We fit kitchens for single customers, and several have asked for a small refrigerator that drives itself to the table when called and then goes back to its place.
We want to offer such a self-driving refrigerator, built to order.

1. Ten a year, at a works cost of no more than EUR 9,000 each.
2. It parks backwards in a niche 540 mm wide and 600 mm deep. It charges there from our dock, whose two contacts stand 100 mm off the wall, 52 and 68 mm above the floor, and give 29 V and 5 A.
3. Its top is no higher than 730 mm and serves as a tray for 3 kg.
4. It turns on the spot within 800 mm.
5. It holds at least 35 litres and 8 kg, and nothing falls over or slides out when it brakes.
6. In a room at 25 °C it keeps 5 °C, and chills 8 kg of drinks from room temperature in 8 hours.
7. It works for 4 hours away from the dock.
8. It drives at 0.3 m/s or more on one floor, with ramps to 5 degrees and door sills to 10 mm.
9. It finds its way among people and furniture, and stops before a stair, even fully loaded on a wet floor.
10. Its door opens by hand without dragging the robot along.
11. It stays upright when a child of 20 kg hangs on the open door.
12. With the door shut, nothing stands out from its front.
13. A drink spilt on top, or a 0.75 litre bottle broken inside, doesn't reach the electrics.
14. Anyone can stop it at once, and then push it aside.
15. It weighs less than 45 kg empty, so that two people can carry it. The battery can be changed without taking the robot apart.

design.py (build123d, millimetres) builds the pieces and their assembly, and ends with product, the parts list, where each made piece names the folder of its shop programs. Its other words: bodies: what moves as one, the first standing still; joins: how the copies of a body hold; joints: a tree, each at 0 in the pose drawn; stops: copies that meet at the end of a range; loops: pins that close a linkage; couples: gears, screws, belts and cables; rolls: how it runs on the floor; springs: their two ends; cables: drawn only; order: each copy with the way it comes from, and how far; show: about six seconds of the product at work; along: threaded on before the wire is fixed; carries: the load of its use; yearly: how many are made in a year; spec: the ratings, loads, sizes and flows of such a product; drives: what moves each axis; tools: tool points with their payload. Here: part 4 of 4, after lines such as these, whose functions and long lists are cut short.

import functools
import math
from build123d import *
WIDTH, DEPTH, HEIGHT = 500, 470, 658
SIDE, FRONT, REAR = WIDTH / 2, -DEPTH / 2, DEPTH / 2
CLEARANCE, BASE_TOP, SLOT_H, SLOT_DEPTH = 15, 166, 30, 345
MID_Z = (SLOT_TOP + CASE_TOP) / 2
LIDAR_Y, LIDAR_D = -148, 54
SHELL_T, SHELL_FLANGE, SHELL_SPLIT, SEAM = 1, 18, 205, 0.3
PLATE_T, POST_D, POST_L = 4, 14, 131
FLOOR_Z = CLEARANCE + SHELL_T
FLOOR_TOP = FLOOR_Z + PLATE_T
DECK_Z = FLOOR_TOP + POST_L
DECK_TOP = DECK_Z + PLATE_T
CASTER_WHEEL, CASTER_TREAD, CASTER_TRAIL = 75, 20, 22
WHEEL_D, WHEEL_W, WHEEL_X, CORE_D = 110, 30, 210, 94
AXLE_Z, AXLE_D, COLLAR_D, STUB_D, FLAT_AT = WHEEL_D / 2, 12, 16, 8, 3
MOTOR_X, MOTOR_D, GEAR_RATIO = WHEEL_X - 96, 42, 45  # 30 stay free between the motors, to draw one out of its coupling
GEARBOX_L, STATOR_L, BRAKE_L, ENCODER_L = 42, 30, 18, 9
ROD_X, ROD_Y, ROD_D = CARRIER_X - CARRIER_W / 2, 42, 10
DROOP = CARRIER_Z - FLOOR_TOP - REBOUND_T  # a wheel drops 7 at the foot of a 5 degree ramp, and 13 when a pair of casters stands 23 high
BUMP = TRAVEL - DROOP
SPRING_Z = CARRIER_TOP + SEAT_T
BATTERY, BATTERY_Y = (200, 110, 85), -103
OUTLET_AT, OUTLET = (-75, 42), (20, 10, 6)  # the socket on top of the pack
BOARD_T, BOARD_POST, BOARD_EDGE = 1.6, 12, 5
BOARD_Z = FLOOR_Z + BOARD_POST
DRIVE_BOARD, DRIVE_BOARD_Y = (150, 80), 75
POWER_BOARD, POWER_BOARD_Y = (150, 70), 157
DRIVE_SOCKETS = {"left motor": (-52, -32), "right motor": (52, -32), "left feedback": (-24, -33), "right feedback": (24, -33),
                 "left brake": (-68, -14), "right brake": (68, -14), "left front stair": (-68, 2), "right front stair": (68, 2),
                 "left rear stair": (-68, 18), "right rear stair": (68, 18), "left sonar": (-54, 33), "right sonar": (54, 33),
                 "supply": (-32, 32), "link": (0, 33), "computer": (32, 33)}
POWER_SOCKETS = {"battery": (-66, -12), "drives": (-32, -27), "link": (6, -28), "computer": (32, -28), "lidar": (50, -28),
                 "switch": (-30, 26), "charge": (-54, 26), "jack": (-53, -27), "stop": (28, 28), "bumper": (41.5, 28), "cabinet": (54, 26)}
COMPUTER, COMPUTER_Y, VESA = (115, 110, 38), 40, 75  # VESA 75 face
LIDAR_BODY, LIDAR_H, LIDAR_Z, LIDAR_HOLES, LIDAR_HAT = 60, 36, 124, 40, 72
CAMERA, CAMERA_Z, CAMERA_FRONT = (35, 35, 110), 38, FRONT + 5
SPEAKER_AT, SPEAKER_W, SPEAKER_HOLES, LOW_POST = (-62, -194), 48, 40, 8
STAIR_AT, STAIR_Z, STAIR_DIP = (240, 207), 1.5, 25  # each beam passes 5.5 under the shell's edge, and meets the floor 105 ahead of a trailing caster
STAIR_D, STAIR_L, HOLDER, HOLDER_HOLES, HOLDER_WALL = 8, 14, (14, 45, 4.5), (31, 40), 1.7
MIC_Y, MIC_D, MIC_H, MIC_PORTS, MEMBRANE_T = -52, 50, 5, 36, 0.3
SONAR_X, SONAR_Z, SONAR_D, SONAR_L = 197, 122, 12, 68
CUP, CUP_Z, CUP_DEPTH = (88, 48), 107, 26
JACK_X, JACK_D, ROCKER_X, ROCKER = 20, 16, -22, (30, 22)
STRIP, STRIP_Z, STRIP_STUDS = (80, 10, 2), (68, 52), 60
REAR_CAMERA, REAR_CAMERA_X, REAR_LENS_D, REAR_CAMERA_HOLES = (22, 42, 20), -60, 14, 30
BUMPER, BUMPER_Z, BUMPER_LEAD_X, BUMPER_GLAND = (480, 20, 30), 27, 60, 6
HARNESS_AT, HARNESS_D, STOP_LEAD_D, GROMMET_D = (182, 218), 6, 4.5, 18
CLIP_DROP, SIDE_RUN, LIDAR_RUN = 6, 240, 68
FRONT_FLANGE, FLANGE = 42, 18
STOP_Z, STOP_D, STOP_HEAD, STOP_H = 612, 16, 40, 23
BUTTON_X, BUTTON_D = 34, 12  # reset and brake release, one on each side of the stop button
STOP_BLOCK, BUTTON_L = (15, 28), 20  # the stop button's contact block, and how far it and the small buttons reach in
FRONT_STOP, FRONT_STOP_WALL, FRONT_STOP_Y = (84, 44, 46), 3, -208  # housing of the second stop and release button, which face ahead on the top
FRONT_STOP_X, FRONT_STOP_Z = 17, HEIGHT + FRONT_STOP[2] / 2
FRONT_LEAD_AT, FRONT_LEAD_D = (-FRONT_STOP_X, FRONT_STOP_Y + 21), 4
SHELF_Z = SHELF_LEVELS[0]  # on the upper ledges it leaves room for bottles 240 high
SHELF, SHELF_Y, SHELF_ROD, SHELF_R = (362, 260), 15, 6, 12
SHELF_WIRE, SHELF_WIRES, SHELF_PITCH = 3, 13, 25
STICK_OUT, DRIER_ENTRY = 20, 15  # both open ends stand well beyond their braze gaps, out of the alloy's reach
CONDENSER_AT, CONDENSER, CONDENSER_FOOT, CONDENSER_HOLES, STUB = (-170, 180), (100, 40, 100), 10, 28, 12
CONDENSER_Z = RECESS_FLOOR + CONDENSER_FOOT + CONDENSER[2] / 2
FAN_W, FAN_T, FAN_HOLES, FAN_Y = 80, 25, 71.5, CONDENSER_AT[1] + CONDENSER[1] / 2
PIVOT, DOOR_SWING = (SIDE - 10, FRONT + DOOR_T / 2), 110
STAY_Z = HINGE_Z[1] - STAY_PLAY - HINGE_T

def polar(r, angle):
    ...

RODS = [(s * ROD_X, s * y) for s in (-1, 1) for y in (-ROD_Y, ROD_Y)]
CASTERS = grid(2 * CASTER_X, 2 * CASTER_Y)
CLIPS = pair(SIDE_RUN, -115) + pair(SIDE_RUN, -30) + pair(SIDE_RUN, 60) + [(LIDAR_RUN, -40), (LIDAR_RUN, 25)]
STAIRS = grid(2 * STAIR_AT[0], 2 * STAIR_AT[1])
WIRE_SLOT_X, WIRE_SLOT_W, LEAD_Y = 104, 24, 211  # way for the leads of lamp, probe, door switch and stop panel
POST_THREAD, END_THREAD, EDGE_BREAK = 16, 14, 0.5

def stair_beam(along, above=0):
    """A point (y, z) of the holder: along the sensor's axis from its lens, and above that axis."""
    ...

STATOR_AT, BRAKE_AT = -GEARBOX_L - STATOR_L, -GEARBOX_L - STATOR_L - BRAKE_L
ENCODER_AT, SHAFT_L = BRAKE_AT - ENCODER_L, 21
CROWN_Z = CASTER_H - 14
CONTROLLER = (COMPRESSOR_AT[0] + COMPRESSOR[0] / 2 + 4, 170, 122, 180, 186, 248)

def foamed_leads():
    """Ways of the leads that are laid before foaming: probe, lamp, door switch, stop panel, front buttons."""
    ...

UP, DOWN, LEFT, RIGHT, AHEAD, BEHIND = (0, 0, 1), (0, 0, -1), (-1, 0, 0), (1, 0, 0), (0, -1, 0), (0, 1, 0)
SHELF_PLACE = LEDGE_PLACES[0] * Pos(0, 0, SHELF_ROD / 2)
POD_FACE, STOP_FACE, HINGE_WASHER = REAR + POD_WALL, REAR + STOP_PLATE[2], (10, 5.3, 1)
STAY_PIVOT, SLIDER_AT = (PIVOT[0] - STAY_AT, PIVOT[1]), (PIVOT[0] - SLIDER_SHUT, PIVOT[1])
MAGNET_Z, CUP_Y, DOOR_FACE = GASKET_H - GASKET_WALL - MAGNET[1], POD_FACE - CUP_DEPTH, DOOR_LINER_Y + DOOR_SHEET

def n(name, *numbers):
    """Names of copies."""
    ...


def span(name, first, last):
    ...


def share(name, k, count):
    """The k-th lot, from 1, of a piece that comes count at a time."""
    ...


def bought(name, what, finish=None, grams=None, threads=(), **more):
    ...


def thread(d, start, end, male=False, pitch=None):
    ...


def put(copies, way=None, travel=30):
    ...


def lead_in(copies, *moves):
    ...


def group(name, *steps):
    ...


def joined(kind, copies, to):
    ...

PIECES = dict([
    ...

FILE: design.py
    bought("Lagging", "self-adhesive closed-cell foam tape 50 x 3", "black foam", 6, material="foam"),
    bought("Long magnet", "flexible magnet strip 9 x 2 x 422", "dark grey plastic", 28), bought("Short magnet", "flexible magnet strip 9 x 2 x 380", "dark grey plastic", 25),
])
PIECES["Deck post"]["threads"] = [thread(6, (0, 0, 0), (0, 0, POST_THREAD)), thread(6, (0, 0, POST_L), (0, 0, POST_L - POST_THREAD))]

SIDES = [(1, "left", -1), (2, "right", 1)]
CASTER_NAMES = ["front left", "front right", "rear left", "rear right"]
BODIES, JOINTS, STOPS, SPRINGS, COUPLES, DRIVES, MODULE_STEPS, MODULE_JOINS = {"frame": []}, [], [], [], [], [], [], []

for k, side, s in SIDES:
    out, back = (s, 0, 0), (-s, 0, 0)
    inner, outer = share("Bearing inner ring", k, 2), share("Bearing outer ring", k, 2)
    motor = [f"{name}-{k}" for name in ("Gearbox", "Motor stator", "Brake", "Encoder")]
    BODIES[f"{side} carrier"] = [*n("Carrier", k), *share("Ball bush", k, 2), *outer, *n("Outer spacer", k), *n("Hub shield", k), *share("Shield screw", k, 4),
                                 *motor, *share("Motor screw", k, 4), *n("Buffer", k), *share("Spring seat", k, 2)]
    BODIES[f"{side} wheel"] = [f"{name}-{k}" for name in ("Axle", "Inner spacer", "Circlip", "Key", "Wheel core", "Tyre", "Wheel washer", "Wheel screw", "Coupling", "Gearbox output")]
    BODIES[f"{side} wheel"] += inner + share("Set screw", k, 2)
    BODIES[f"{side} rotor"] = n("Motor rotor", k)
    # Two springs and its own weight press each wheel on the floor with 96 N, and the floor moves it; it drops only into a dip.
    # That leaves 190 N on the casters of the empty robot: 31 N m against pitching ahead and 25 astern, where the brakes give 16 and the door's pull 15.
    # Beyond that it comes down on the runners, 52 further out. A 10 mm sill takes 97 N loaded, where the tyres grip with 109
    JOINTS += [{"name": f"{side} suspension", "type": "slide", "on": "frame", "moves": f"{side} carrier", "at": [s * ROD_X, 0, AXLE_Z], "axis": UP, "range": [-DROOP, BUMP], "holds_by": "load"},
               {"name": f"{side} wheel", "type": "hinge", "on": f"{side} carrier", "moves": f"{side} wheel", "at": [s * WHEEL_X, 0, AXLE_Z], "axis": RIGHT},
               {"name": f"{side} rotor", "type": "hinge", "on": f"{side} carrier", "moves": f"{side} rotor", "at": [s * (MOTOR_X - GEARBOX_L), 0, AXLE_Z], "axis": RIGHT}]
    STOPS += [{"joint": f"{side} suspension", "at": -DROOP, "between": n("Carrier", k) + n("Rebound washer", 2 * k)},
              {"joint": f"{side} suspension", "at": BUMP, "between": n("Buffer", k) + n("Stop post", k)}]
    SPRINGS += [{"copy": f"Spring-{i}", "from": [f"{side} carrier", [*RODS[i - 1], SPRING_Z]], "to": ["frame", [*RODS[i - 1], DECK_Z]]} for i in (2 * k - 1, 2 * k)]
    COUPLES.append({"follows": f"{side} rotor", "drive": f"{side} wheel", "ratio": GEAR_RATIO, "between": n("Motor rotor", k) + n("Gearbox output", k), "unit": True})
    # A shunt and a comparator in each bridge hold the motor to 2.1 A, which gives 4.5 N m at the wheel; the brake gives 1.8 N m there.
    # 400 degrees a second are 0.38 m/s. The motors change the speed by 0.5 m/s2 at most; a protective stop switches the bridges off and lets the brakes close.
    # The controller holds the wheels to 333 degrees a second, or 0.32 m/s, where the motors could reach 400.
    # The brakes' 65 N then stop the loaded robot in 62 mm, 23 of them before they bite, and in 67 on a wet floor with a friction of 0.3.
    # It backs at 0.1 m/s into the dock and near anything that it sees, and then stops in 11 mm, within the safety edge's overtravel
    DRIVES.append({"joint": f"{side} wheel", "by": n("Motor stator", k) + n("Motor rotor", k), "rated": 2.25, "peak": 4.5, "speed": 333, "brake": True})
    MODULE_JOINS += joined("glue", share("Ball bush", k, 2), f"Carrier-{k}") + joined("press", inner, f"Axle-{k}") + joined("press", n("Key", k), f"Axle-{k}")
    MODULE_JOINS += joined("snap", n("Circlip", k), f"Axle-{k}") + joined("glue", n("Buffer", k) + share("Spring seat", k, 2), f"Carrier-{k}")
    MODULE_STEPS.append(group(
        f"{side} module", put(n("Carrier", k)), put(share("Ball bush", k, 2), UP, 60), put(n("Buffer", k) + share("Spring seat", k, 2), UP, 10),
        group(f"{side} axle", put(n("Axle", k)), put([inner[1], outer[1]], back, 50), put(n("Inner spacer", k), back, 45), put(n("Outer spacer", k), back, 45),
              put([inner[0], outer[0]], back, 30), put(n("Circlip", k), back, 20), put(n("Key", k), UP, 10)),
        put([f"@{side} axle"], out, 50), put(n("Hub shield", k), out, 40), put(share("Shield screw", k, 4), out, 15),
        put(n("Coupling", k), back, 45), put(motor + n("Gearbox output", k) + n("Motor rotor", k), back, 30), put(share("Motor screw", k, 4), back, 20),
        put(share("Set screw", k, 2), UP, 40), put(n("Wheel core", k) + n("Tyre", k), out, 35), put(n("Wheel washer", k), out, 10), put(n("Wheel screw", k), out, 20)))

CASTER_STEPS = []
for k, ((x, y), name) in enumerate(zip(CASTERS, CASTER_NAMES), 1):
    BODIES[f"{name} fork"], BODIES[f"{name} roller"] = n("Caster fork", k), n("Caster wheel", k)
    JOINTS += [{"name": f"{name} swivel", "type": "hinge", "on": "frame", "moves": f"{name} fork", "at": [x, y, CROWN_Z], "axis": UP},
               {"name": f"{name} roller", "type": "hinge", "on": f"{name} fork", "moves": f"{name} roller", "at": [x, y + CASTER_TRAIL, CASTER_WHEEL / 2], "axis": RIGHT}]
    CASTER_STEPS += [group(f"{name} caster", put(n("Caster bracket", k)), put(share("Caster nut", k, 4), UP, 10),
                           put(n("Caster plate", k) + n("Caster fork", k) + n("Caster wheel", k), DOWN, 20), put(share("Caster screw", k, 4), DOWN, 15)),
                     put([f"@{name} caster"], DOWN, 20), put(share("Bracket screw", k, 4), DOWN, 15)]

GASKETS = [(f"{size} gasket-{k}", f"{size} magnet-{k}", way) for size, way in (("Long", RIGHT), ("Short", UP)) for k in (1, 2)]
BODIES["lidar head"] = n("Lidar head")
CAPS, STRIPS = ["Bottom cap-1", "Top cap-1"], n("Lip strip", 1, 2) + n("Side strip")
BODIES["door"] = [*n("Door skin"), *n("Door liner"), *n("Door foam"), *CAPS, *STRIPS, *n("Hinge bush", 1, 2), *span("Catch magnet", 1, 3), *[c for g in GASKETS for c in g[:2]]]
BODIES["stay"] = n("Stay") + n("Stay pin") + n("Stay screw")
JOINTS += [{"name": "lidar", "type": "hinge", "on": "frame", "moves": "lidar head", "at": [0, LIDAR_Y, BASE_TOP], "axis": UP},
           # Open, the door swings freely; shut, its gasket's and its three catch magnets hold it, with about 25 N at the free edge
           {"name": "door", "type": "hinge", "on": "frame", "moves": "door", "at": [*PIVOT, MID_Z], "axis": UP, "range": [0, DOOR_SWING], "holds_by": "hand"},
           {"name": "stay", "type": "hinge", "on": "frame", "moves": "stay", "at": [*STAY_PIVOT, STAY_Z], "axis": UP}]
LOOPS = [{"between": ["door", "stay"], "type": "slot", "at": [*SLIDER_AT, STAY_Z], "axis": UP, "along": RIGHT}]
STOPS.append({"joint": "door", "at": DOOR_SWING, "between": ["Stay pin-1", "Top cap-1"]})
# The scan motor is part of the bought lidar, and its torque is an estimate
DRIVES.append({"joint": "lidar", "by": ["Lidar base-1", "Lidar head-1"], "rated": 0.005, "peak": 0.01, "speed": 3600})

SCREW_PLATES = {"Left side": n("Screw plate", 1, 3, 5), "Right side": n("Screw plate", 2, 4, 6), "Back panel": span("Screw plate", 7, 10)}

# Machine screws and plain nuts are set with medium threadlocker, which is neither drawn nor listed
JOINS = [
    *MODULE_JOINS,
    # Clinch fasteners, pins and bushes
    *joined("press", span("Floor nut", 1, 28) + span("Board standoff", 1, 8) + span("Sensor standoff", 1, 4), "Floor plate-1"),
    *joined("press", span("Deck nut", 1, 20) + span("Cover standoff", 1, 4), "Deck plate-1"),
    *[j for k in range(1, 5) for j in joined("press", n("Tie nut", k, k + 4), f"Shell bracket-{k}")],
    *[j for k in range(1, 5) for j in joined("press", share("Caster nut", k, 4), f"Caster bracket-{k}")],
    *joined("press", span("Shell nut", 1, 4), "Rear shell-1"), *joined("press", n("Strip stud", 1, 2), "Charge strip-1"), *joined("press", n("Strip stud", 3, 4), "Charge strip-2"),
    *joined("press", n("Cabinet nut", 1, 2), "Cross member-1"), *joined("press", n("Cabinet nut", 3, 4), "Recess-1"),
    *joined("press", span("Bracket nut", 1, 3), "Cabinet floor-1"), *joined("press", span("Hinge stud", 1, 3), "Roof-1"),
    *[[a, b, "press"] for a, b in zip(n("Hinge pin", 1, 2) + n("Hinge bush", 1, 2), ["Lower bracket-1", "Upper bracket-1", *CAPS])], ["Stay pin-1", "Stay-1", "press"],
    ["Main switch-1", "Rear pod-1", "snap"], ["Deck grommet-1", "Deck plate-1", "snap"], ["Recess grommet-1", "Recess-1", "snap"],
    # Spot and butt welds of the casing, cross-wire welds of the shelf
    *[[panel, side, "weld"] for panel in ("Cabinet floor-1", "Cross member-1", "Roof-1", "Recess-1") for side in ("Left side-1", "Right side-1")],
    *joined("weld", ["Recess-1", "Cross member-1", "Front member-1"], "Cabinet floor-1"), ["Front member-1", "Cross member-1", "weld"],
    *[join for panel, plates in SCREW_PLATES.items() for join in joined("weld", plates, f"{panel}-1")],
    *joined("weld", span("Shelf wire", 1, SHELF_WIRES) + n("Bottle rail"), "Shelf frame-1"), ["Shelf frame-1", "Liner-1", "rests"],
    *[["Floor rail-1", holder, "rests"] for holder in n("Rail holder", 1, 2)],
    *[[a, b, "solder"] for a, b in [("Compressor-1", "Discharge tube-1"), ("Discharge tube-1", "Condenser-1"), ("Condenser-1", "Drier-1"), ("Drier-1", "Capillary-1"),
                                    ("Capillary-1", "Reducer-1"), ("Reducer-1", "Evaporator tube-1"), ("Evaporator tube-1", "Accumulator-1"), ("Accumulator-1", "Return tube-1"),
                                    ("Return tube-1", "Suction tube-1"), ("Suction tube-1", "Compressor-1"), ("Capillary-1", "Return tube-1")]],
    *joined("glue", n("Large window", 1, 2) + n("Small window"), "Base shell-1"), *joined("glue", span("Rebound washer", 1, 4), "Floor plate-1"),
    ["Battery pad-1", "Battery strap-1", "glue"], *joined("glue", n("Microphone pad") + span("Cable clip", 1, len(CLIPS)), "Deck plate-1"), ["Microphone-1", "Microphone pad-1", "glue"],
    *joined("glue", ["Left side-1", "Right side-1", "Roof-1", "Cabinet floor-1", "Cabinet foam-1", "Evaporator plate-1", *n("Cold fins", 1, 2), "Lamp-1", "Gutter-1"], "Liner-1"),
    *joined("glue", span("Shelf stop", 1, 4) + span("Shelf hook", 1, 4) + n("Rail holder", 1, 2) + n("Sill"), "Liner-1"),
    *joined("glue", n("Cover dam") + n("Lidar seal") + span("Support seal", 1, 3) + n("Sound membrane"), "Base cover-1"), ["Safety edge-1", "Rear shell-1", "glue"],
    ["Door switch-1", "Cabinet floor-1", "glue"], ["Stop box-1", "Back panel-1", "glue"], ["Lagging-1", "Suction tube-1", "glue"],
    *[[f"Stair sensor-{k}", f"Stair holder-{k}", "glue"] for k in range(1, 5)],
    *joined("glue", ["Evaporator tube-1", "Probe-1"], "Evaporator plate-1"), ["Drain tube-1", "Gutter-1", "glue"], ["Drip pan-1", "Recess-1", "glue"],
    *joined("glue", span("Top tape", 1, 3), "Roof-1"), *joined("glue", span("Top tape", 1, 3), "Serving top-1"), ["Front stop housing-1", "Serving top-1", "glue"],
    *joined("glue", CAPS + STRIPS + n("Door foam"), "Door skin-1"), *joined("glue", CAPS + n("Door foam") + span("Catch magnet", 1, 3) + [g[0] for g in GASKETS], "Door liner-1"),
    *[[magnet, strip, "glue"] for strip, magnet, way in GASKETS], *[[a, b, "glue"] for a in n("Long gasket", 1, 2) for b in n("Short gasket", 1, 2)],
]

ORDER = [
    put(n("Floor plate")), put(span("Floor nut", 1, 22), UP, 10), put(span("Floor nut", 23, 28), DOWN, 10),
    put(span("Board standoff", 1, 8) + span("Sensor standoff", 1, 4), DOWN, 15),
    put(span("Guide rod", 1, 4) + span("Deck post", 1, 8), UP, 20), put(span("Rod screw", 1, 4) + span("Post screw", 1, 8), DOWN, 20), put(span("Rebound washer", 1, 4), UP, 135),
    *MODULE_STEPS, put(["@left module"], UP, 150), put(["@right module"], UP, 150), put(span("Spring", 1, 4), UP, 70),
    *[group(f"stair {k}", put(n("Stair holder", k)), put(n("Stair sensor", k), (0, *polar(math.copysign(1, y), -math.copysign(STAIR_DIP, y))), 20)) for k, (x, y) in enumerate(STAIRS, 1)],
    *[put([f"@stair {k}"], UP, 20) for k in range(1, 5)],
    put(n("Drive board") + n("Power board") + n("Speaker"), UP, 130), put(span("Board screw", 1, 8) + span("Sensor screw", 1, 12), UP, 15),
    group("camera", put(n("Camera bracket")), put(n("Depth camera"), AHEAD, 20), put(n("Camera screw", 1, 2), BEHIND, 15)), put(["@camera"], UP, 135), put(n("Foot screw", 1, 2), UP, 15),
    group("strap", put(n("Battery strap")), put(n("Battery pad"), DOWN, 90)), put(["@strap"], UP, 130), put(span("Strap screw", 1, 4), UP, 20),
    group("deck", put(n("Deck plate")), put(span("Deck nut", 1, 20), UP, 10), put(span("Cover standoff", 1, 4), DOWN, 15), put(n("Deck grommet"), UP, 10),
          put(n("Stop post", 1, 2), DOWN, 10), put(n("Post screw", 17, 18), UP, 20), put(n("Cabinet stop"), UP, 10), put(n("Post screw", 19), DOWN, 20), *CASTER_STEPS,
          *[step for k in range(1, 5) for step in (group(f"tie {k}", put(n("Shell bracket", k)), put(n("Tie nut", k), DOWN, 5), put(n("Tie nut", k + 4), AHEAD, 5)), put([f"@tie {k}"], DOWN, 10))],
          put(span("Tie screw", 1, 4), UP, 15),
          group("lidar", put(n("Lidar bracket")), put(n("Lidar base") + n("Lidar head"), UP, 40), put(span("Lidar screw", 1, 4), DOWN, 15)),
          put(["@lidar"], DOWN, 50), put(share("Bracket screw", 5, 4), DOWN, 15), put(n("Computer"), DOWN, 20), put(span("Computer screw", 1, 4), UP, 15),
          put(span("Cable clip", 1, len(CLIPS)), DOWN, 15), put(n("Microphone pad"), UP, 10), put(n("Microphone"), UP, 10)),
    # The deck's weight presses the springs down until the post screws catch; they draw it onto the rods
    put(["@deck"], UP, 160), put(span("Post screw", 9, 16), UP, 20), put(span("Rod screw", 5, 8), UP, 20),
    group("rear", put(n("Rear shell")), put(span("Shell nut", 1, 4), AHEAD, 10), put(n("Sonar", 1, 2), BEHIND, 75), put(n("Sonar nut", 1, 2), AHEAD, 75), put(n("Safety edge"), BEHIND, 10)),
    put(["@rear"], BEHIND, 80), put(span("Shell screw", 8, 10), DOWN, 15), put(span("Shell screw", 11, 14), BEHIND, 15),
    group("pod", put(n("Rear pod")),
          *[step for k in (1, 2) for step in (group(f"strip {k}", put(n("Charge strip", k)), put(share("Strip stud", k, 2), BEHIND, 15)), put([f"@strip {k}"], BEHIND, 15))],
          put(span("Pod nut", 1, 4), AHEAD, 10), put(n("Charging socket") + n("Main switch"), BEHIND, 60), put(n("Socket nut"), AHEAD, 35),
          put(n("Rear camera"), AHEAD, 35), put(n("Pod screw", 5, 6), BEHIND, 15)),
    put(["@pod"], BEHIND, 60), put(span("Pod screw", 1, 4), BEHIND, 15),
    group("shell", put(n("Base shell")), put(n("Large window", 1, 2) + n("Small window"), BEHIND, 10)), put(["@shell"], AHEAD, 450), put(span("Shell screw", 1, 7), DOWN, 15),
    put(span("Runner", 1, 4), DOWN, 20), put(span("Runner screw", 1, 8), DOWN, 20),
    group("cover", put(n("Base cover")), put(n("Cover dam") + n("Sound membrane"), UP, 10), put(n("Lidar seal") + span("Support seal", 1, 3), DOWN, 10)),
    put(["@cover"], UP, 40), put(span("Cover screw", 1, 4), UP, 15), put(n("Front support", 1, 2) + span("Rear support", 1, 4), UP, 20),
    group("cabinet",
          group("cross member", put(n("Cross member")), put(n("Cabinet nut", 1, 2), UP, 25)),
          *[group(f"{end} hinge", put(n(f"{end.title()} bracket")), put(n("Hinge pin", k), way, 10)) for k, end, way in ((1, "lower", UP), (2, "upper", DOWN))],
          group("floor", put(n("Cabinet floor")), put(span("Bracket nut", 1, 3), UP, 10), put(["@cross member"], UP, 50), put(n("Front member"), UP, 50)),
          group("roof", put(n("Roof")), put(span("Hinge stud", 1, 3), UP, 15), put(["@upper hinge"], DOWN, 50)),
          group("recess", put(n("Recess")), lead_in(n("Cabinet nut", 3, 4), (0, 0, 25), (0, 40, 0))),
          *[group(panel.lower(), put(n(panel)), put(plates, AHEAD, 10)) for panel, plates in SCREW_PLATES.items()],
          put(["@floor"]), put(["@recess"], BEHIND, 20), put(["@left side"], LEFT, 50), put(["@roof"], RIGHT, 50), put(["@right side"], RIGHT, 50),
          # The casing is welded and painted here; then the upper hinge is set from the front flange with a gauge, and bolted
          put(share("Hinge washer", 2, 3), DOWN, 15), put(span("Hinge nut", 1, 3), DOWN, 15),
          lead_in(n("Door switch"), (0, 10, 0), (0, 0, 100), (0, -60, 0)), put(n("Recess grommet"), UP, 15), put(n("Liner"), AHEAD, 400),
          # The evaporator's joints are brazed under nitrogen on the bench, and tested for leaks and for the capillary's flow
          group("evaporator", put(n("Evaporator plate")), put(n("Evaporator tube"), BEHIND, 20), put(n("Probe"), BEHIND, 20), put(n("Reducer"), LEFT, 15),
                lead_in(n("Capillary"), (-11 - STICK_OUT, 0, 0), (0, 40, 0)), *[lead_in(n(name), (-11, 0, 0), (0, 40, 0)) for name in ("Accumulator", "Return tube")]),
          put(["@evaporator"], BEHIND, 60),
          group("back", put(["@back panel"]), put(n("Stop box"), AHEAD, 20)), put(["@back"], BEHIND, 50), put(span("Panel screw", 1, 8), BEHIND, 15),
          # It is foamed face down in a jig, with the forming tool as a plug in the bare liner and a pin in the drain's way; air leaves by the
          # back panel's vents. Slots and seams are taped shut and the nuts capped; tape and caps aren't drawn
          {"put": n("Cabinet foam"), "in_place": "poured"},
          lead_in(n("Drip pan"), (0, 0, FLANGE), (0, 130, 0)), lead_in(n("Drain tube"), (0, 0, 170), (0, -400, 0)),
          lead_in(n("Gutter"), (0, 0, 12), (0, -400, 0)), put(n("Lamp") + n("Cold fins", 1, 2), AHEAD, 400),
          lead_in(span("Shelf hook", 1, 4), (0, 0, 15), (0, -400, 0)), lead_in(span("Shelf stop", 1, 4), (0, 0, 15), (0, -400, 0)),
          put(n("Rail holder", 1, 2), AHEAD, 60), put(n("Sill"), AHEAD, 40), lead_in(n("Floor rail"), (0, 0, 25), (0, -60, 0)),
          group("buttons", put(n("Stop plate")), put(n("Stop button") + n("Reset button") + n("Release button"), BEHIND, 35), put(n("Stop button nut") + n("Button nut", 1, 2), AHEAD, 35)),
          put(["@buttons"], BEHIND, 35), put(n("Panel screw", 17, 18), BEHIND, 15),
          group("compressor", put(n("Compressor") + n("Compressor controller")), put(span("Rubber mount", 1, 4), DOWN, 15)),
          lead_in(["@compressor"], (0, 0, FLANGE), (0, 130, 0)), put(span("Mount screw", 1, 4), DOWN, 15),
          lead_in(n("Discharge tube"), (-9, 0, 0), (0, 0, 32), (0, 130, 0)),
          group("condenser", put(n("Condenser")), put(n("Drier"), RIGHT, 15)), lead_in(["@condenser"], (-17, 0, 0), (0, 0, FLANGE), (8, 0, 0), (0, 110, 0)),
          put(n("Condenser screw", 1, 2), DOWN, 15),
          lead_in(n("Suction tube"), (9, 0, 0), (0, 130, 0)),
          # The loop is brazed, evacuated and charged here, with wet cloths over mounts, controller, pan and leads
          {"put": n("Lagging"), "in_place": "wound"},
          put(n("Fan"), BEHIND, 40), put(span("Fan screw", 1, 4), BEHIND, 40), put(n("Grille"), BEHIND, 20), put(span("Panel screw", 9, 16), BEHIND, 15),
          group("shelf", put(n("Shelf frame")), put(span("Shelf wire", 1, SHELF_WIRES) + n("Bottle rail"), UP, 20)),
          {**lead_in(["@shelf"], (0, -18, 0), (0, 0, 12), (0, -360, 0)), "turn": {"at": list((SHELF_PLACE * Pos(0, SHELF[1] / 2, 0)).position), "axis": RIGHT, "angle": -3}},
          group("door", put(n("Door skin")),
                *[step for k, way in ((1, DOWN), (2, UP)) for step in (group(f"cap {k}", put([CAPS[k - 1]]), put(n("Hinge bush", k), way, 20)), put([f"@cap {k}"], BEHIND, 40))],
                put(n("Lip strip", 1, 2), BEHIND, 40), {"put": n("Door foam"), "in_place": "poured"}, put(n("Door liner"), BEHIND, 30),
                put(n("Side strip") + span("Catch magnet", 1, 3), BEHIND, 30),
                *[step for strip, magnet, way in GASKETS for step in (group(strip, put([strip]), put([magnet], way, 450)), put([f"@{strip}"], BEHIND, 30))],
                group("stay", put(n("Stay")), put(n("Stay pin"), DOWN, 15)), put(["@stay"], UP, 20)),
          # The door is lifted, ajar, onto the upper pin; the lower hinge is then set until the gasket lies evenly
          {**lead_in(["@door"], (0, 0, -10.5), (0, -60, 0)), "turn": {"at": [*PIVOT, MID_Z], "axis": UP, "angle": 3}},
          put(["@lower hinge"], DOWN, 20), put(share("Hinge washer", 1, 3), DOWN, 10), put(span("Hinge screw", 1, 3), DOWN, 15), put(n("Stay screw"), UP, 15)),
    put(["@cabinet"], UP, 50), put(span("Support washer", 1, 4), DOWN, 150), put(n("Front support screw", 1, 2) + n("Rear support screw", 1, 2), DOWN, 200),
    put(span("Top tape", 1, 3), UP, 10), put(n("Serving top"), UP, 20),
    group("front stop", put(n("Front stop housing")), put(n("Front stop button") + n("Front release button"), AHEAD, 35),
          lead_in(n("Front stop nut") + n("Front release nut"), (0, 28, 0), (0, 0, -60))),
    put(["@front stop"], UP, 30),
    # With the robot on a stand, the battery is plugged in on its top and pushed up into its place, on its tray
    group("pack", put(n("Battery")), put(n("Battery hatch"), DOWN, 20), put(span("Pack screw", 1, 4), DOWN, 15)), put(["@pack"], DOWN, 110), put(span("Hatch screw", 1, 4), DOWN, 15),
]


def cable(d, finish, *route, start="frame"):
    """A cable along straight runs, with bends of a little over three diameters; its first run is fast to the body start."""
    points = [Vector(p) for p in route]
    ways = [(b - a).normalized() for a, b in zip(points, points[1:])]
    through = [(points[0], ways[0])]
    for corner, u, v in zip(points[1:], ways, ways[1:]):
        back = 3.2 * d * math.tan(math.radians(u.get_angle(v)) / 2)
        through += [(corner - u * back, u), (corner + v * back, v)]
    through.append((points[-1], ways[-1]))
    if start != "frame":  # a free loop between the sprung module and the board
        through = [through[0], through[-2], through[-1]] if len(through) > 6 else [through[0], ((points[1] + points[2]) / 2, ways[1]), through[-1]]
    tidy = lambda v: [round(c, 2) for c in v]
    return {"d": d, "finish": finish, "through": [[start if k == 0 else "frame", tidy(p), tidy(w)] for k, (p, w) in enumerate(through)]}


def socket(name, level, power=False, dx=0):
    """The way down into a board's socket from that level."""
    x, y = (POWER_SOCKETS if power else DRIVE_SOCKETS)[name]
    y += POWER_BOARD_Y if power else DRIVE_BOARD_Y
    return (x + dx, y, level), (x + dx, y, BOARD_Z + BOARD_T)


RED, BLACK, GREY, BLUE = "#c0281e plastic", "black rubber", "grey plastic", "#2060c0 plastic"
COMPUTER_FRONT, COMPUTER_REAR, LIDAR_REAR = COMPUTER_Y - COMPUTER[1] / 2, COMPUTER_Y + COMPUTER[1] / 2, LIDAR_Y + LIDAR_BODY / 2
CABLES, PACK_Z, RUN_Z, MIC_RUN = [], 136, DECK_Z - CLIP_DROP, DECK_TOP + 4.5
HARNESS, STOP_LEAD = (HARNESS_AT[0] - 2.5, HARNESS_AT[1]), (HARNESS_AT[0] + 3, HARNESS_AT[1])  # side by side in the grommets

for k, side, s in SIDES:
    phase, brake, encoder = s * (MOTOR_X + STATOR_AT + 15), s * (MOTOR_X + BRAKE_AT + 7.5), s * (MOTOR_X + ENCODER_AT + 4.5)
    front, rear = [[(s * STAIR_AT[0], end * (STAIR_AT[1] - y), FLOOR_TOP + z) for y, z in map(stair_beam, (STAIR_L, STAIR_L + 16))] for end in (-1, 1)]
    CABLES += [cable(4, BLACK, (phase, 0, AXLE_Z + 25), (phase, 0, 106), *socket(f"{side} motor", 106), start=f"{side} carrier"),
               cable(3.5, GREY, (encoder, 0, AXLE_Z + 23), (encoder, 0, 104), *socket(f"{side} feedback", 104), start=f"{side} carrier"),
               cable(2.5, RED, (brake, 0, AXLE_Z + 24), (brake, 0, 109), *socket(f"{side} brake", 109), start=f"{side} carrier"),
               cable(3, GREY, *front, (*front[1][:2], RUN_Z), (s * SIDE_RUN, 100, RUN_Z), (s * 100, 100, RUN_Z), *socket(f"{side} front stair", 120)),
               cable(3, GREY, *rear, (*rear[1][:2], 68), (s * SIDE_RUN, 102, 68), (s * 90, 102, 68), *socket(f"{side} rear stair", 68)),
               cable(3, GREY, (s * SONAR_X, REAR - SONAR_L, SONAR_Z), (s * SONAR_X, 108, SONAR_Z), *socket(f"{side} sonar", SONAR_Z))]
for s, colour in ((-1, RED), (1, BLACK)):
    blade, strip, outlet = ROCKER_X + 6 * s, STRIP_Z[s > 0], (OUTLET_AT[0] + 4 * s, BATTERY_Y + OUTLET_AT[1])
    CABLES += [cable(3, colour, (*outlet, FLOOR_Z + BATTERY[2] + OUTLET[2]), (*outlet, PACK_Z), (outlet[0], 118, PACK_Z), *socket("battery", PACK_Z, True, 2 * s)),
               cable(3, RED, (blade, CUP_Y - 28, CUP_Z), (blade, 165, CUP_Z), (blade, 165, 78), *socket("switch", 62, True, 2 * s)),
               cable(2.5, colour, (-STRIP_STUDS / 2, REAR - 7, strip), (-STRIP_STUDS / 2, 212, strip), (2 * s - 54, 204, 68), *socket("charge", 68, True, 2 * s)),
               cable(2.5, colour, (JACK_X + 3 * s, CUP_Y - 20, CUP_Z), (JACK_X + 3 * s, 148 - 3 * s, CUP_Z), (-30, 140 - 3 * s, CUP_Z), *socket("jack", CUP_Z, True, 2 * s)),
               cable(3, colour, *socket("drives", 62, True, 2 * s)[::-1], *socket("supply", 62, False, 2 * s))]
CABLES += [
    cable(3, GREY, *socket("link", 58, True)[::-1], *socket("link", 58)),
    cable(4, BLACK, *socket("computer", 130, True)[::-1], (POWER_SOCKETS["computer"][0], COMPUTER_REAR, 130)),
    cable(3, BLUE, *socket("computer", 70)[::-1], (10, 120, 90), (10, 120, 130), (10, COMPUTER_REAR, 130)),
    cable(3.5, BLACK, *socket("lidar", RUN_Z, True)[::-1], (LIDAR_RUN, 105, RUN_Z), (LIDAR_RUN, -65, RUN_Z), (15, -90, 138), (15, LIDAR_REAR, 138)),
    cable(5, BLUE, (-10, LIDAR_REAR, 135), (-10, -95, 135), (-20, -66, 126), (-10, -38, 135), (-10, COMPUTER_FRONT, 135)),
    cable(4, BLACK, (CAMERA[0] / 2, -212, 60), (45, -212, 60), (45, -212, 122), (45, COMPUTER_FRONT, 122)),
    cable(3, BLACK, (*SPEAKER_AT, FLOOR_Z + LOW_POST + 22), (*SPEAKER_AT, 125), (-45, -170, 125), (-45, COMPUTER_FRONT, 125)),
    cable(3, BLACK, (MIC_D / 2, MIC_Y, MIC_RUN), (62, MIC_Y, MIC_RUN), (62, 55, MIC_RUN), (90, 55, MIC_RUN), (90, 55, 134), (COMPUTER[0] / 2, 55, 134)),
    cable(3, BLACK, (REAR_CAMERA_X, REAR - REAR_CAMERA[2], CUP_Z), (REAR_CAMERA_X, 190, CUP_Z), (-40, 130, 130), (-40, COMPUTER_REAR, 130)),
    *[cable(1.3, colour, (BUMPER_LEAD_X + dx, REAR - 2 * SHELL_T, BUMPER_Z), (BUMPER_LEAD_X + dx, 212, BUMPER_Z), (BUMPER_LEAD_X + dx, 212, 62), *socket("bumper", 62, True, dx))
      for dx, colour in ((-1.2, RED), (1.2, BLUE))],
    cable(HARNESS_D, BLACK, *socket("cabinet", 126, True)[::-1], (85, 226, 126), (150, 226, 126), (*HARNESS, 126), (*HARNESS, 210), (156, 200, 210), (156, CONTROLLER[3], 210)),
    cable(STOP_LEAD_D, GREY, *socket("stop", 118, True)[::-1], (72, 226, 118), (150, 226, 118), (*STOP_LEAD, 118), (*STOP_LEAD, 288), (128, 222, 288), *foamed_leads()[3][:0:-1],
          (0, LEAD_Y, STOP_Z - STOP_BLOCK[0] / 2)),
    # The stop lead ends on the stop button's contact block, from where two cores go on to each small button
    *[cable(1.3, colour, (3 * s, STOP_FACE - STOP_BLOCK[1], z), (3 * s, LEAD_Y - 8, z), (s * BUTTON_X, LEAD_Y - 8, z), (s * BUTTON_X, STOP_FACE - BUTTON_L, z))
      for s in (-1, 1) for z, colour in ((STOP_Z - 2, RED), (STOP_Z + 2, BLUE))],
    # A four-core lead joins the front buttons to the stop button at the back
    cable(FRONT_LEAD_D, GREY, *foamed_leads()[4]),
    *[cable(1.3, colour, (-FRONT_STOP_X, FRONT_STOP_Y + STOP_BLOCK[1], z), (-FRONT_STOP_X, FRONT_STOP_Y + STOP_BLOCK[1] + 6, z),
            (FRONT_STOP_X, FRONT_STOP_Y + STOP_BLOCK[1] + 6, z), (FRONT_STOP_X, FRONT_STOP_Y + BUTTON_L, z))
      for z, colour in ((FRONT_STOP_Z - 2, RED), (FRONT_STOP_Z + 2, BLUE))],
    cable(2.5, BLACK, (155, 132, CONTROLLER[5]), (155, 132, 290), (CONDENSER_AT[0], 132, 290), (CONDENSER_AT[0], FAN_Y + 12, 290), (CONDENSER_AT[0], FAN_Y + 12, CONDENSER_Z + FAN_W / 2)),
    *[cable(1.3, colour, *[(x + aside, y, z + aside) for x, y, z in (*route, (155, 168 - 8 * k, route[-1][2]))], (155 + aside, 168 - 8 * k, CONTROLLER[5]))
      for k, route in enumerate(foamed_leads()[:3]) for aside, colour in ((-0.7, RED), (0.7, BLUE))],
]

ROLLERS = [[f"{side} wheel", f"Tyre-{k}"] for k, side, s in SIDES] + [[f"{name} roller", f"Caster wheel-{k}"] for k, name in enumerate(CASTER_NAMES, 1)]
SWIVELS = lambda angle: {f"{name} swivel": angle for name in CASTER_NAMES}

product = {
    "name": "Self-driving refrigerator",
    "yearly": 10,
    "pieces": PIECES, "bodies": BODIES, "joins": JOINS, "joints": JOINTS, "loops": LOOPS, "stops": STOPS, "springs": SPRINGS, "couples": COUPLES, "drives": DRIVES,
    "rolls": {"along": AHEAD, "wheels": ROLLERS},
    "tools": [{"on": "Shelf frame-1", "at": [0, SHELF_Y, SHELF_Z], "payload_kg": 8}, {"on": "Serving top-1", "at": [0, 0, HEIGHT], "payload_kg": 3}],
    "carries": [{"on": span("Shelf wire", 1, SHELF_WIRES), "newtons": 80}, {"on": n("Serving top"), "newtons": 30}],
    # Battery 25.6 V, 10 A at most: red and black 1.5 mm2 to the power board, through its 10 A fuse and the main switch.
    # Charger 29 V 5 A, which runs the fridge and fills the pack in 5 hours: by the strips, from a dock whose sprung contacts stand 100 off
    #   the wall, or by a lead in the charging socket; each through a 7.5 A fuse and an ideal diode, and each reported to the microcontroller.
    #   It stops backing when the strips go live, and with a lead in it doesn't drive.
    # Low-battery switch: under 24 V it cuts the cabinet, 12 V and logic rails, and with the last both relays; it closes again at 25.4 V.
    # Stop circuit 25.6 V, by the grey five-core lead: both stop buttons, in series, feed the hold relay, which the reset button pulls in and its own
    #   contact keeps in. Either stop button, or the watchdog timer 50 ms after the microcontroller's last pulse, drops it until the next reset.
    # Motor rail 25.6 V 6 A: precharged and then switched by the motor relay, whose coil the hold relay feeds. The microcontroller reads
    #   both rails; it drops its errand at a stop, and allows no reset if the motor rail stays live.
    #   What the motors generate when the robot is pushed returns to the pack by a diode, which holds the rail under 30 V; a suppressor backs it.
    #   Each motor (2.1 A peak): a three-phase bridge with shunt and current limit on the drive board, by the black three-core lead.
    #   Each brake (0.2 A): fed by the hold relay, so that a coasting motor can't hold it open; a low-side switch, by the red two-core lead.
    #   While either release button is held, both brakes lift and the hold relay drops, so that the robot can be pushed. Its 2 A fuse lies
    #     ahead of the main switch; it works on the 20 Wh that the low-battery switch leaves in the pack, or on the charger.
    #   Each encoder, with the Hall sensors: timer inputs of the drive board and 5 V, by the grey eight-core lead.
    # 12 V 3 A from the power board's converter: computer and lidar.
    # Logic rail 25.6 V through a 2 A fuse: to the stop button, and by the link to the drive board's converter and both sonars.
    # 5 V 0.5 A and 3.3 V on the drive board: stair sensors (three-core leads to analogue inputs), microcontroller, inertial unit.
    #   Safety edge: by a red and a blue core to the power board, and by the link to an analogue input; a touch or a broken lead is a protective stop.
    # USB 5 V from the computer: depth camera, rear camera (which sees between the sonars and finds the dock), microphone, speaker.
    # Ethernet: lidar. RS-232: drive board.
    # Cabinet rail 25.6 V 3 A through a 5 A fuse: the harness to the compressor's controller, which serves fan, lamp,
    #   probe and door switch, and reports an open door by the harness's third core.
    # Cables are drawn without their plugs and their spare length
    "cables": CABLES,
    "order": ORDER,
    "show": [{"move": {"roll": 560, "lidar": 1080}, "seconds": 1.8},
             {"move": {"left suspension": 10, "right suspension": 10, "lidar": 1260}, "seconds": 0.3},
             {"move": {"left suspension": 0, "right suspension": 0, "lidar": 1440}, "seconds": 0.3},
             {"move": {"door": DOOR_SWING}, "light": True, "seconds": 1.3},
             {"move": {"door": 0}, "light": False, "seconds": 1.1},
             {"move": {**SWIVELS(180), "lidar": 1800}, "seconds": 0.4},
             {"move": {"roll": 0, "lidar": 2880}, "seconds": 1.8}],
    "spec": {"size": [WIDTH, DEPTH + BUMPER[2], HEIGHT + FRONT_STOP[2]], "grams": 34000,
             "volts": 25.6, "watts": 90, "run_hours": 4},
}
